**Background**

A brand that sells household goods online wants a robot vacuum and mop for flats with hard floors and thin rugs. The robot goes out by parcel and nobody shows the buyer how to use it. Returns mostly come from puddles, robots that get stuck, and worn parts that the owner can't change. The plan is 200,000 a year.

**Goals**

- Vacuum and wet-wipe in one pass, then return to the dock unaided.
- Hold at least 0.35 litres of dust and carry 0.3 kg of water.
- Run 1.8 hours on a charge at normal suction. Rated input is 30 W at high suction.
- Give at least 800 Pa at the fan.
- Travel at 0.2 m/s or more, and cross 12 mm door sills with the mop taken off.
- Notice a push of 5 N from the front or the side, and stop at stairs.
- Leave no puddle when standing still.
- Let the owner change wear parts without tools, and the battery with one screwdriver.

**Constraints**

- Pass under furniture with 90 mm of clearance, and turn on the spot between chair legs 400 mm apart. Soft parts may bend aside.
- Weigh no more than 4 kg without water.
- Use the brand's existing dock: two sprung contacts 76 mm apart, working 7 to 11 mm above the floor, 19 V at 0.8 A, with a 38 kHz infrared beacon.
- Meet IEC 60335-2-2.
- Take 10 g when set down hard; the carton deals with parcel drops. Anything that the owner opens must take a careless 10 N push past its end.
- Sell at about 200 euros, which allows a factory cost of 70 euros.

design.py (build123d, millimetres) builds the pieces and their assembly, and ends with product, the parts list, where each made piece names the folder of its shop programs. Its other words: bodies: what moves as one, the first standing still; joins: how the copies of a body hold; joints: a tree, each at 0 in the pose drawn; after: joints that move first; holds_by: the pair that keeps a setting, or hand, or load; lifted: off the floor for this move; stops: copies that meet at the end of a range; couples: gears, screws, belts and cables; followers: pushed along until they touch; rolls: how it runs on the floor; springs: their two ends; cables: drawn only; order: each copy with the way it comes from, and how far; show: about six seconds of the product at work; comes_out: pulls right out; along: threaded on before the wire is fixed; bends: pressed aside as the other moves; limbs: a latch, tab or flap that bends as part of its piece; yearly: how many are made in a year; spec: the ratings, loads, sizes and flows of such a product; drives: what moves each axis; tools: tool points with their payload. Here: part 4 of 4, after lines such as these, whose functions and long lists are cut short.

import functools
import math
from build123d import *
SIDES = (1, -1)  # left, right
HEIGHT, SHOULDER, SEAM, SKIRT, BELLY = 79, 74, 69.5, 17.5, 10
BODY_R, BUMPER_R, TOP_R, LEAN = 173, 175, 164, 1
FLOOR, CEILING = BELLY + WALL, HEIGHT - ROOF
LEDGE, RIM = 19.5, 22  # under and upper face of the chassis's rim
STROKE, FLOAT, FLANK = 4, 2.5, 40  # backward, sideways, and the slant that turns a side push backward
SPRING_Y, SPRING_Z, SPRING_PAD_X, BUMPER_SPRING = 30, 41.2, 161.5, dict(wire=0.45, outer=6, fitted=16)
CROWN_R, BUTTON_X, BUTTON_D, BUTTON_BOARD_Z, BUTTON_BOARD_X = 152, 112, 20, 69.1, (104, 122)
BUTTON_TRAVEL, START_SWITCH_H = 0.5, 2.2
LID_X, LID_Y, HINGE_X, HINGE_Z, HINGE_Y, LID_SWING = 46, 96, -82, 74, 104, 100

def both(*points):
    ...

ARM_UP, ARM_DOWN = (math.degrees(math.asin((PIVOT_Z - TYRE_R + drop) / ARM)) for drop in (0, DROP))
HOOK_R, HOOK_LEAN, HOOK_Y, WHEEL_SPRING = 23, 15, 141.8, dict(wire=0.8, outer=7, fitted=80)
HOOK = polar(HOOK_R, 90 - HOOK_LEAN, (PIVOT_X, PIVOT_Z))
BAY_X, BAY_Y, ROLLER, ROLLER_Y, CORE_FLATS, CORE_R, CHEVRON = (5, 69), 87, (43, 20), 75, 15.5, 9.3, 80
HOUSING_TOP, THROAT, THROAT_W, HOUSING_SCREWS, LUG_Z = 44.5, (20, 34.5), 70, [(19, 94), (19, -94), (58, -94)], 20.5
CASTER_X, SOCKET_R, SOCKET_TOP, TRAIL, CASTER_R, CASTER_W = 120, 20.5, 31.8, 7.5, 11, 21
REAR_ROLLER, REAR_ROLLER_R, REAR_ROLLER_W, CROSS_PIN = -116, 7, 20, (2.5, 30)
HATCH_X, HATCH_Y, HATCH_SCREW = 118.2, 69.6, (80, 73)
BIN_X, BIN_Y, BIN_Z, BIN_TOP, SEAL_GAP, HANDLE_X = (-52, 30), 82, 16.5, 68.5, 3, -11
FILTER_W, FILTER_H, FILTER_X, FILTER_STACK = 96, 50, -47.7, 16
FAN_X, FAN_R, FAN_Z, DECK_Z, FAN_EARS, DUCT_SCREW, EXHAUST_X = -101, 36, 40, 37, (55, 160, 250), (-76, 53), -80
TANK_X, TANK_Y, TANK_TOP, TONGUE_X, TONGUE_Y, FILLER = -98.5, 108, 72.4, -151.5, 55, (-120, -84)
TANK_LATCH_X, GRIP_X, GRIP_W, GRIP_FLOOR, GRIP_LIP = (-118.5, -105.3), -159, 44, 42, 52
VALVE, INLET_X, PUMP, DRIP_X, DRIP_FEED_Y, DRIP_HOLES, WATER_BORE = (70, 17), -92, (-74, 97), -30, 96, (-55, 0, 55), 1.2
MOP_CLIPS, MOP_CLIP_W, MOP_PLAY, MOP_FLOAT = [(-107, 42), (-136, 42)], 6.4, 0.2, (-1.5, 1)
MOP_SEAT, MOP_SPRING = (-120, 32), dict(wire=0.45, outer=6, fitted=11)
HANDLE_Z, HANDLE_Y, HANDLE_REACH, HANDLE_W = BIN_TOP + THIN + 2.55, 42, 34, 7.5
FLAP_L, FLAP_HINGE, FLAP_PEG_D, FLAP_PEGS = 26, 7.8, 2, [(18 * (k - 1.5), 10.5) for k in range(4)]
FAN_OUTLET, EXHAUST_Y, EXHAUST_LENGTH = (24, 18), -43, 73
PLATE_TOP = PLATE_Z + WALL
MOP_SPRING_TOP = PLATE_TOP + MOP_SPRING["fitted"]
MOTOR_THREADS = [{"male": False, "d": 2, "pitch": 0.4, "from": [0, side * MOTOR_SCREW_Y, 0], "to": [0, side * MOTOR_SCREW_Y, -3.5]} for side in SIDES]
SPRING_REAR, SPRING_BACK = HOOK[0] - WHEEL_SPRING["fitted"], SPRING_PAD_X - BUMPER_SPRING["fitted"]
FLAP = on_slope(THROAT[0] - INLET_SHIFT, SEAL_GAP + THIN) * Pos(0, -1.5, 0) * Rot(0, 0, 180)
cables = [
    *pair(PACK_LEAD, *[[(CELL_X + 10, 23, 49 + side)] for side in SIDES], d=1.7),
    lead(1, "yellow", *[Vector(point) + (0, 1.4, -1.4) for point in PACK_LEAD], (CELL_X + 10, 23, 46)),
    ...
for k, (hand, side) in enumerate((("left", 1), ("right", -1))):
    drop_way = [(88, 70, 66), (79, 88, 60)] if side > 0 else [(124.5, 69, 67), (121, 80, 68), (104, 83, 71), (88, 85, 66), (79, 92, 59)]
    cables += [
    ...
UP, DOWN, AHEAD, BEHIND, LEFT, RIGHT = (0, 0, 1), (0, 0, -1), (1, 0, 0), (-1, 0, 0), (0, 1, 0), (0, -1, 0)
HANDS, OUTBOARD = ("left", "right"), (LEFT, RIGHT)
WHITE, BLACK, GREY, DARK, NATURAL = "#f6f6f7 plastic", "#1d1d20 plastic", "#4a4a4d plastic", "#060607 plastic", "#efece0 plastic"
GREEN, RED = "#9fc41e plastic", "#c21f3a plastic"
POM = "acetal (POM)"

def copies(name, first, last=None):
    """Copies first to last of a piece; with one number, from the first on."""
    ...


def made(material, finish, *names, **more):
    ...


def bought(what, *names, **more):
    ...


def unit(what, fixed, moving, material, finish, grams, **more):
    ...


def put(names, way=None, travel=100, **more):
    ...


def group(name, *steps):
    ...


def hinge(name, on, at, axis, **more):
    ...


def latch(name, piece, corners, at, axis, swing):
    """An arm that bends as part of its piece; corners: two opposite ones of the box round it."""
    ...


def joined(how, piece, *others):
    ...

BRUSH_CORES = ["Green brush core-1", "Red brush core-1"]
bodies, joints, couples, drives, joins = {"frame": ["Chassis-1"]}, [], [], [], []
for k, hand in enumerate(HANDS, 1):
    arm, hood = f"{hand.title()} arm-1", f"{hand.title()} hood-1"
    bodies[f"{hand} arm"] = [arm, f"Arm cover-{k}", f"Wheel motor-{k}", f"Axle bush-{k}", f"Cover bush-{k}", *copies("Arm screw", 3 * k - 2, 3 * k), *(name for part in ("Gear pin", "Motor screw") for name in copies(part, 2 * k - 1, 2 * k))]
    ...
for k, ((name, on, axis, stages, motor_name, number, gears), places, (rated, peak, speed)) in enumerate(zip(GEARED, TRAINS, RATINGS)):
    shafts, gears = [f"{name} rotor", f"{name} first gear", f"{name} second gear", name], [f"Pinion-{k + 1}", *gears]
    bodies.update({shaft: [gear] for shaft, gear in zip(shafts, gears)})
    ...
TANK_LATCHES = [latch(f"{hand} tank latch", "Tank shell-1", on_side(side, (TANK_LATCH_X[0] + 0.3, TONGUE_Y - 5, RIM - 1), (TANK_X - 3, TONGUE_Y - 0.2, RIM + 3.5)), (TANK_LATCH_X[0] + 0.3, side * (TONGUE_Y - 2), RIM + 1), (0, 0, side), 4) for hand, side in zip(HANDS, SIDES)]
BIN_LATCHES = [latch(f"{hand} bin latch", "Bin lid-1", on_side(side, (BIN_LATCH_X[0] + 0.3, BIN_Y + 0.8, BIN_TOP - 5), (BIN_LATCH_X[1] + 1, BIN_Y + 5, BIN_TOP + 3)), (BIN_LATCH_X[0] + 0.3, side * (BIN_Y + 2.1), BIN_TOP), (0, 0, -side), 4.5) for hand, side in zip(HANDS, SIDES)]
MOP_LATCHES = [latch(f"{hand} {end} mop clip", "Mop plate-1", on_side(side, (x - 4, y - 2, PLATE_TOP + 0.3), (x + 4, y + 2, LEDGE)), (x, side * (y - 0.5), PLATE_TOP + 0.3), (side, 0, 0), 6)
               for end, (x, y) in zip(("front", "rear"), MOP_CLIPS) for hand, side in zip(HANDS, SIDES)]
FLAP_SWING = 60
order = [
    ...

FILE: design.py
    put("Battery pad-1", DOWN, 65), put("Battery plug-1", DOWN, 55), put("Battery-1", DOWN, 65), put("Battery hatch-1", turn={"at": [HATCH_X, 0, BELLY], "axis": RIGHT, "angle": 8}, path=[[-2, 0, 0], [0, 0, -20]]), put(copies("Hatch screw", 2), DOWN, 25),
    group("roller", put("Roller core-1"), *[put(f"Bristle row-{k + 1}", way, 30) for k, way in enumerate(((1, 0, -0.8), (-0.8, 0, -1), (-1, 0, 0.8), (0.8, 0, 1)))], put("Drive cap-1", LEFT, 15),
          put(["Roller bearing outer-1", "Roller bearing inner-1"], RIGHT, 15), put("Idle cap-1", RIGHT, 15)),
    put("@roller", path=[[0, -4.2, 0], [0, 0, -50]]),
    group("guard", put("Brush guard-1"), put("Scraper-1", DOWN, 15)), put("@guard", DOWN, 30),  # its front tabs are hooked in first and the latches swung up
    put(copies("Felt washer", 2), DOWN, 25),
    *[step for k, hand in enumerate(HANDS, 1) for step in (group(f"{hand} brush", put([f"Side bristles-{k}", BRUSH_CORES[k - 1]]), put(f"Side brush hub-{k}", in_place="poured")), put(f"@{hand} brush", DOWN, 25))],  # the hub is injection-moulded over bristles and core
    group("tank", put("Tank base-1"), put("Tank shell-1", UP, 20), put("Tank valve-1", AHEAD, 15), put("Tank plug-1", UP, 15), group("rear roll", put("Rear roller-1"), put("Cross pin-2", LEFT, 35)), put("@rear roll", DOWN, 20), put("Roller cap-1", DOWN, 20)),
    put("@tank", BEHIND, 90),
    group("cloth", put("Mop pad-1"), put(["Pad binding-1", "Window binding-1"], DOWN, 10)), group("mop", put("Mop plate-1"), put("Magnet-6", UP, 10), put(copies("Mop spring", 2), UP, 10), put(copies("Hook tape", 4), DOWN, 10), put("@cloth", DOWN, 10)), put("@mop", DOWN, 25),
]

product = {
    "name": "Robot vacuum and mop",
    "yearly": 200000,
    "pieces": {
        **made("PC-ABS V0", BLACK, "Chassis", "Battery hatch", "Drip bar", "Brush housing", "Fan duct", "Fan grille", "Exhaust duct"),
        **made("PC-ABS V0", BLACK, "Sensor carrier", set=True),
        **made("ABS V0", WHITE, "Top cover", "Lid", "Left panel", "Right panel", "Bumper rim"),
        **made("ABS", "#d9dadd plastic", "Button"),
        **made("ABS", GREY, "Bumper frame", "Bin handle", "Mesh frame", "Mop plate"),
        **made("ABS", BLACK, "Bumper strip", "Hinge plate", "Roller cap", "Sensor shroud", "Flap strip"),
        **made("PA6-GF30", BLACK, "Left arm", "Right arm", "Arm cover", "Wheel hub", "Side gear case", "Side gear cover", "Brush gear case", "Brush gear cover"),  # all but the hub in a flame-retardant V0 grade
        **made("PA6-GF30", BLACK, "Left hood", "Right hood", set=True),
        **made("PC", DARK, "Bumper window"), **made("PC", DARK, "Side window", "Drop lens", set=True),
        **made("ABS", "#2b2a36 plastic", "Brush guard"),
        **made("ABS", "clear", "Tank shell", "Dust bin", "Bin lid"),
        **made("ABS", "#3f5596 plastic", "Tank base"),
        **made("ABS", "#f6b915 plastic", "Roller core"),
        **made("ABS", "#e2861a plastic", "Drive cap"),
        **made(POM, "#e2861a plastic", "Idle cap"),
        **made(POM, NATURAL, "Cluster gear", "Drive gear"),
        **made("PA6", NATURAL, "Pinion", "Wheel gear"), **made("PA6-GF30", NATURAL, "Idler gear"),
        **made("PA6", GREEN, "Green side gear", folder="side_gear"), **made("PA6", GREEN, "Green brush core", folder="brush_core"),
        **made("PA6", RED, "Red side gear", folder="side_gear"), **made("PA6", RED, "Red brush core", folder="brush_core"),
        **made(POM, BLACK, "Caster fork", "Caster wheel", "Rear roller"),
        **made("TPE", "#8c8a80 rubber", "Tyre"),
        **made("TPE", "#6b6a6c rubber", "Side brush hub"),
        **made("silicone", "#4c69b4 rubber", "Tank plug"),
        **made("rubber NR", "black rubber", "Scraper", "Bin flap"),
        **made("foam", "#2a2a2a foam", "Throat seal", "Filter seal", "Outlet seal", "Fan seal", "Battery pad", "Foam filter"),
        **made("fabric", "#7fc0e6 fabric", "Mop pad"),
        **made("brass C260", "nickel", "Charging pad", set=True),
        **made("cold-heading steel C10C", "nickel", "Axle", "Caster stem"),
        **made("spring steel", "steel", "Wheel spring", "Bumper spring"), **made("stainless steel 304", "steel", "Mop spring"),
        **made("FR4", "green", "Main board", "Sensor bar", "Button board", "Sensor board", "Beacon board"),
        **bought("TAPPING 2.9x9.5", "Cover screw", "Panel screw", "Carrier screw", "Hood screw", "Housing screw", "Duct screw", finish="blackened steel"),
        **bought("TAPPING 2.2x6.5", "Hinge screw", "Button board screw", "Strip screw", "Main board screw", "Hatch screw", "Arm screw", finish="blackened steel"),
        **bought("TAPPING 2.2x9.5", "Side gear screw", "Fan screw", "Sensor bar screw"),
        **bought("TAPPING 2.2x19", "Brush gear screw"),
        **bought("ISO7045 M2x4", "Motor screw"),  # with a locking patch
        **bought("steel pin 3 x 20, knurled at one end", "Hinge pin", material="cold-heading steel C10C", finish="nickel", grams=1.1),
        **bought("ISO2338 2x14", "Gear pin"), **bought("ISO2338 2x10", "Brush gear pin"),
        **bought("steel axle pin 2.5 x 30, knurled at both ends", "Cross pin", material="stainless steel 304", finish="steel", grams=1.2),
        **bought("steel pin 2 x 12, knurled at one end", "Handle pin", material="stainless steel 304", finish="steel", grams=0.3),
        **bought("MAGNET 6x1.5", "Magnet"),
        **bought("panel-mount crimp socket, 3-way, 3 mm pitch, 8.5 A", "Battery socket", material="PA6", finish="black plastic", grams=0.9),
        **bought("crimp plug, 3-way, 3 mm pitch, 8.5 A", "Battery plug", material="PA6", finish="black plastic", grams=0.7),
        **bought("reed switch in a case 14 x 3 x 3, 100 V 0.5 A, with leads", "Reed switch", material="ABS", finish="black plastic", grams=0.3),
        **bought("nylon filter mesh 0.3, cut 88 x 44", "Mesh", material="fabric", finish="white fabric", grams=0.3),
        **bought("silicone sleeve 19.5 x 23.5 x 10", "Pump boot", material="silicone", finish="#e8e8e4 rubber", grams=1.6),
        **bought("ISO7089 M4", "Caster washer"), **bought("DIN6799 3.2", "Caster clip"),
        **bought("BEARING 623", "Roller bearing outer", "Roller bearing inner"),
        **bought("SWITCH rocker", "Power switch"),
        **bought("sintered bronze bush 5 x 8 x 3", "Axle bush", material="sintered bronze", finish="bronze", grams=0.6),
        **bought("sintered bronze bush 4 x 8 x 3", "Cover bush", material="sintered bronze", finish="bronze", grams=0.7),
        **bought("felt washer 7 x 11.5 x 1.2", "Felt washer", material="felt", finish="grey felt", grams=0.03),
        **bought("rubber mount 2.5 x 7 x 3 with distance sleeve", "Fan mount", material="rubber", finish="black rubber", grams=0.2),  # the screw tightens on the sleeve
        **unit("tactile switch 6 x 6 x 3.1 with return dome, 2.5 N, 12 V 50 mA", "Start switch", "Start plunger", "PA6", "black plastic", (0.18, 0.02)),
        **bought("lever microswitch 12.8 x 6.5, 30 V 0.1 A", "Bumper switch", "Wheel switch", material="PA6", finish="black plastic", grams=0.7),
        **bought("lever microswitch 12.8 x 6.5, 30 V 0.1 A", "Bumper switch lever", "Wheel switch lever", material="stainless spring steel 301", finish="steel", grams=0.2, flexible=True),
        **unit("DC motor 32 x 20, 12 V 3 W, 4500 rpm, knurled shaft, with Hall encoder", "Wheel motor", "Wheel motor shaft", "steel", "zinc steel", (55, 1.5), threads=MOTOR_THREADS),
        **unit("DC motor 32 x 20, 12 V 2 W, 6100 rpm, knurled shaft", "Side motor", "Side motor shaft", "steel", "zinc steel", (46, 0.6), threads=MOTOR_THREADS),
        **unit("DC motor 28 x 38, 12 V 8 W, 8000 rpm, knurled shaft", "Brush motor", "Brush motor shaft", "steel", "zinc steel", (85, 1), threads=MOTOR_THREADS),
        **unit("brushless motor with blower fan, 12 V 12 W, 13000 rpm, 900 Pa, with speed signal", "Blower", "Impeller", "PBT-GF30", "black plastic", (105, 35)),
        **unit("diaphragm water pump with motor, 12 V 1 W, with spring-loaded anti-siphon outlet valve, opens at 5 kPa", "Pump", "Pump crank", "steel", "#d8d8d2 plastic", (23, 6)),
        **bought("NiMH battery pack 12 V 3000 mAh, ten sub-C cells, with thermistor, 65 C thermal cut-out and resettable fuse", "Battery", material="steel", finish="#2f8a4a plastic", grams=590),
        **bought("pleated fine filter 96 x 50 x 10", "Fine filter", material="PP", finish="white plastic", grams=12),
        **bought("silicone tube 2 x 4", "Inlet tube", "Feed tube", material="silicone", finish="#e8e8e4 rubber", grams=1),
        **bought("self-closing silicone grommet valve, for a 6 mm hole in a 2.5 mm wall", "Tank valve", material="silicone", finish="#e8e8e4 rubber", grams=0.1),
        **bought("nylon bristles, three bundles on a ring, 156 across", "Side bristles", material="PA6", finish="#4a4a48 plastic", grams=1.4, flexible=True),
        **bought("nylon bristle strip 13 x 142", "Bristle row", material="PA6", finish="#d9d5d0 plastic", grams=3),
        **bought("hook-and-loop tape 12 x 80, self-adhesive", "Hook tape", material="fabric", finish="white fabric", grams=0.4),
        **bought("binding tape 8, folded", "Pad binding", material="fabric", finish="#8ec9ea fabric", grams=3),
        **bought("binding tape 8, folded", "Window binding", material="fabric", finish="#b4dcf2 fabric", grams=0.6),
    },
    "bodies": {
        **bodies,
        "bumper": ["Bumper frame-1", "Bumper window-1", "Bumper rim-1", "Bumper strip-1", *copies("Strip screw", 8)],
        "caster": ["Caster fork-1", "Caster stem-1", "Caster washer-1", "Caster clip-1", "Cross pin-1"], "caster wheel": ["Caster wheel-1"], "rear roller": ["Rear roller-1"],
        "fan": ["Impeller-1"], "pump": ["Pump crank-1"], "lid": ["Lid-1", *copies("Hinge pin", 2), *copies("Magnet", 2)], "button": ["Start plunger-1", "Button-1"],
        "bin": ["Dust bin-1", "Bin lid-1", "Bin flap-1", "Flap strip-1", "Fine filter-1", "Filter seal-1", "Foam filter-1", "Mesh frame-1", "Mesh-1", "Outlet seal-1", "Magnet-5", *copies("Handle pin", 2)], "handle": ["Bin handle-1"],
        "tank": ["Tank base-1", "Tank shell-1", "Roller cap-1", "Tank plug-1", "Tank valve-1", "Cross pin-2"],
        "mop": ["Mop plate-1", "Mop pad-1", "Pad binding-1", "Window binding-1", "Magnet-6", *copies("Hook tape", 4), *copies("Mop spring", 2)],
    },
    "joins": [
        *joins,
        *joined("weld", "Chassis-1", "Drip bar-1"), *joined("stake", "Chassis-1", *copies("Charging pad", 2)), *joined("glue", "Chassis-1", *copies("Drop lens", 6), *copies("Reed switch", 2)), *joined("press", "Pump boot-1", "Chassis-1", "Pump-1"),
        *[[f"Sensor board-{k}", lens, "stake"] for k in (1, 2, 3) for lens in copies("Drop lens", 2 * k - 1, 2 * k)],
        *joined("glue", "Chassis-1", "Battery pad-1"), *joined("snap", "Chassis-1", "Brush guard-1"),
        *joined("press", "Battery socket-1", "Battery plug-1"),  # a keyed plug with a friction lock
        *joined("press", "Top cover-1", "Power switch-1"), *joined("press", "Chassis-1", "Battery socket-1"),  # each snaps in by its own wings
        *joined("glue", "Lid-1", *copies("Magnet", 2)), *joined("glue", "Top cover-1", *copies("Magnet", 3, 4)), *joined("solder", "Button board-1", "Start switch-1"), *joined("press", "Lid-1", *copies("Hinge pin", 2)),
        *joined("glue", "Bumper frame-1", "Bumper window-1"), *joined("weld", "Bumper frame-1", "Bumper rim-1"), *joined("stake", "Sensor carrier-1", *copies("Bumper switch", 2)),
        *joined("press", "Caster fork-1", "Caster stem-1", "Cross pin-1"), *joined("press", "Brush gear case-1", *copies("Brush gear pin", 2)),
        *joined("glue", "Roller core-1", *copies("Bristle row", 4)),
        *joined("weld", "Roller core-1", "Drive cap-1"), *joined("press", "Roller core-1", "Roller bearing outer-1"), *joined("press", "Idle cap-1", "Roller bearing inner-1"),
        *joined("glue", "Brush guard-1", "Scraper-1"), *joined("glue", "Brush housing-1", "Throat seal-1"), *joined("glue", "Fan duct-1", "Fan seal-1"), *joined("weld", "Fan duct-1", "Fan grille-1"), *joined("glue", "Blower-1", "Exhaust duct-1"),
        *joined("snap", "Dust bin-1", "Bin lid-1"), *joined("glue", "Dust bin-1", "Outlet seal-1", "Filter seal-1"), *joined("press", "Bin lid-1", *copies("Handle pin", 2)),
        *joined("weld", "Dust bin-1", "Flap strip-1"), *joined("glue", "Dust bin-1", "Magnet-5"), *joined("glue", "Mesh frame-1", "Mesh-1"),
        *joined("press", "Pump-1", "Inlet tube-1", "Feed tube-1"), *joined("press", "Chassis-1", "Inlet tube-1", "Feed tube-1"),
        *joined("weld", "Tank base-1", "Tank shell-1", "Roller cap-1"), *joined("press", "Tank base-1", "Tank valve-1", "Cross pin-2"), *joined("press", "Tank shell-1", "Tank plug-1"),
        *joined("glue", "Mop plate-1", "Magnet-6", *copies("Hook tape", 4)), *joined("sew", "Mop pad-1", "Pad binding-1", "Window binding-1"),
        *joined("sew", "Mop pad-1", *copies("Hook tape", 4)),
    ],
    "joints": [
        *joints,
        {"name": "bumper", "type": "slide", "on": "frame", "moves": "bumper", "at": [SPRING_PAD_X, 0, SPRING_Z], "axis": BEHIND, "range": [0, STROKE]},  # its pegs also let it yield on one side alone and float sideways, which tells left from right
        hinge("caster", "frame", (CASTER_X, 0, SOCKET_TOP + 5), UP), hinge("caster wheel", "caster", (CASTER_X - TRAIL, 0, CASTER_R), LEFT), hinge("rear roller", "tank", (REAR_ROLLER, 0, REAR_ROLLER_R), LEFT),
        hinge("fan", "frame", (FAN_X, 0, FAN_Z + 22), UP), hinge("pump", "frame", (*PUMP, FLOOR + 10), UP),
        {"name": "button", "type": "slide", "on": "frame", "moves": "button", "at": [BUTTON_X, 0, CEILING], "axis": DOWN, "range": [0, BUTTON_TRAVEL], "holds_by": ["Start switch-1", "Start plunger-1"]},
        hinge("lid", "frame", (HINGE_X, 0, HINGE_Z), RIGHT, range=[0, LID_SWING], holds_by="hand"),  # two pairs of magnets keep it shut, and it stands open past centre
        {"name": "bin", "type": "slide", "on": "frame", "moves": "bin", "at": [HANDLE_X, 0, BIN_Z], "axis": UP, "range": [0, 65], "comes_out": True, "holds_by": "hand", "after": {"lid": LID_SWING}},  # seated, its two latches hold it down
        hinge("handle", "bin", (HANDLE_X, 0, HANDLE_Z), RIGHT, range=[0, 180], after={"lid": LID_SWING}),
        {"name": "tank", "type": "slide", "on": "frame", "moves": "tank", "at": [TANK_LATCH_X[0], 0, RIM], "axis": BEHIND, "range": [0, 75], "comes_out": True, "holds_by": ["Tank shell-1", "Chassis-1"]},
        {"name": "mop", "type": "slide", "on": "tank", "moves": "mop", "at": [MOP_SEAT[0], 0, BELLY], "axis": UP, "range": list(MOP_FLOAT), "lifted": True, "holds_by": "load"},
    ],
    "limbs": [*TANK_LATCHES, *BIN_LATCHES, *MOP_LATCHES, latch("flap", "Bin flap-1", [(-THROAT_W, -FLAP_L, -1), (THROAT_W, FLAP_HINGE, 2)], (FLAP * Pos(0, FLAP_HINGE, 1)).position, LEFT, FLAP_SWING)],  # the air lifts the flap
    "followers": [{"joint": arm["name"], "between": [arm["name"], catch], "toward": -1} for arms, catch in ((TANK_LATCHES, "Chassis-1"), (BIN_LATCHES, "Top cover-1")) for arm in arms],
    "stops": [
        *[stop for hand in HANDS for stop in ({"joint": f"{hand} arm", "at": 0, "between": [f"{hand.title()} arm-1", f"{hand.title()} hood-1"]}, {"joint": f"{hand} arm", "at": ARM_DOWN - ARM_UP, "between": [f"{hand.title()} arm-1", "Chassis-1"]})],
        *[{"joint": "bumper", "at": at, "between": ["Bumper strip-1", "Chassis-1"]} for at in (0, STROKE)],
        *[{"joint": "lid", "at": at, "between": ["Lid-1", "Top cover-1"]} for at in (0, LID_SWING)],
        {"joint": "button", "at": 0, "between": ["Button-1", "Top cover-1"]}, {"joint": "button", "at": BUTTON_TRAVEL, "between": ["Start plunger-1", "Start switch-1"]},
        {"joint": "bin", "at": 0, "between": ["Dust bin-1", "Chassis-1"]}, {"joint": "tank", "at": 0, "between": ["Tank shell-1", "Chassis-1"]},
        {"joint": "mop", "at": MOP_FLOAT[0], "between": [MOP_LATCHES[0]["name"], "Tank base-1"]}, {"joint": "mop", "at": MOP_FLOAT[1], "between": ["Mop plate-1", "Tank base-1"]},
    ],
    "couples": couples,
    "drives": [*drives, {"joint": "fan", "by": ["Blower-1", "Impeller-1"], "rated": 0.006, "peak": 0.015, "speed": 78000}, {"joint": "pump", "by": ["Pump-1", "Pump crank-1"], "rated": 0.0015, "peak": 0.005, "speed": 18000}],
    "springs": [
        *[{"copy": f"Wheel spring-{k}", "from": ["frame", [SPRING_REAR, side * HOOK_Y, HOOK[1]]], "to": [f"{hand} arm", [HOOK[0], side * HOOK_Y, HOOK[1]]]} for k, (hand, side) in enumerate(zip(HANDS, SIDES), 1)],
        *[{"copy": f"Bumper spring-{k}", "from": ["frame", [SPRING_BACK, side * SPRING_Y, SPRING_Z]], "to": ["bumper", [SPRING_PAD_X, side * SPRING_Y, SPRING_Z]]} for k, side in enumerate(SIDES, 1)],
        *[{"copy": f"Mop spring-{k}", "from": ["mop", [*seat, PLATE_TOP]], "to": ["tank", [*seat, MOP_SPRING_TOP]]} for k, seat in enumerate(both(MOP_SEAT), 1)],
    ],
    "bends": [leaf for k, hand in enumerate(HANDS, 1) for leaf in ([f"Bumper switch lever-{k}", "Bumper frame-1"], [f"Wheel switch lever-{k}", f"{hand.title()} arm-1"])],  # a wheel's lever stands free until the wheel hangs
    "rolls": {"along": AHEAD, "wheels": [["left wheel", "Tyre-1"], ["right wheel", "Tyre-2"], ["caster wheel", "Caster wheel-1"], ["rear roller", "Rear roller-1"]]},
    "tools": [{"on": "Tank base-1", "at": [-135, 0, 40], "payload_kg": 0.3}],
    "cables": cables,
    "order": order,
    "show": [
        {"move": {"button": BUTTON_TRAVEL}, "seconds": 0.15}, {"move": {"button": 0}, "seconds": 0.15},
        {"move": {"roll": 400, "left brush": -1080, "right brush": 1080, "main brush": 2880, "fan": 7200, "pump": 1440}, "seconds": 2.5, "steady": True},
        {"move": {"bumper": STROKE}, "seconds": 0.3},
        {"move": {"bumper": 0, "roll": 280, "caster": 180, "left brush": -1440, "right brush": 1440, "main brush": 3960, "fan": 10080}, "seconds": 1},
        {"move": {"lid": LID_SWING}, "seconds": 0.8}, {"move": {"handle": 90}, "seconds": 0.4}, {"move": {"bin": 65}, "seconds": 1},
    ],
    "spec": {
        "size": [2 * BUMPER_R, 2 * BUMPER_R, HEIGHT], "grams": 3600, "volts": 12, "watts": 30, "run_hours": 1.8,  # the watts at high suction, the hours at normal
        "flows": [{"of": "water", "bar": 0.1, "in": [TANK_X - 8, *VALVE], "out": [DRIP_X, 0, BELLY + 0.8], "bore": 0.9},
                  {"of": "air", "in": [ROLLER[0] - 22, 0, BELLY + 6], "out": [FILTER_X + FILTER_STACK + 8, 0, 52], "open": {"flap": FLAP_SWING}, "bore": 5},  # up to the filters, and on from behind them
                  {"of": "air", "in": [FILTER_X - 3, 0, 52], "out": [EXHAUST_X, EXHAUST_Y - EXHAUST_LENGTH + 3, FAN_Z + 10], "bore": 5}],
    },
}
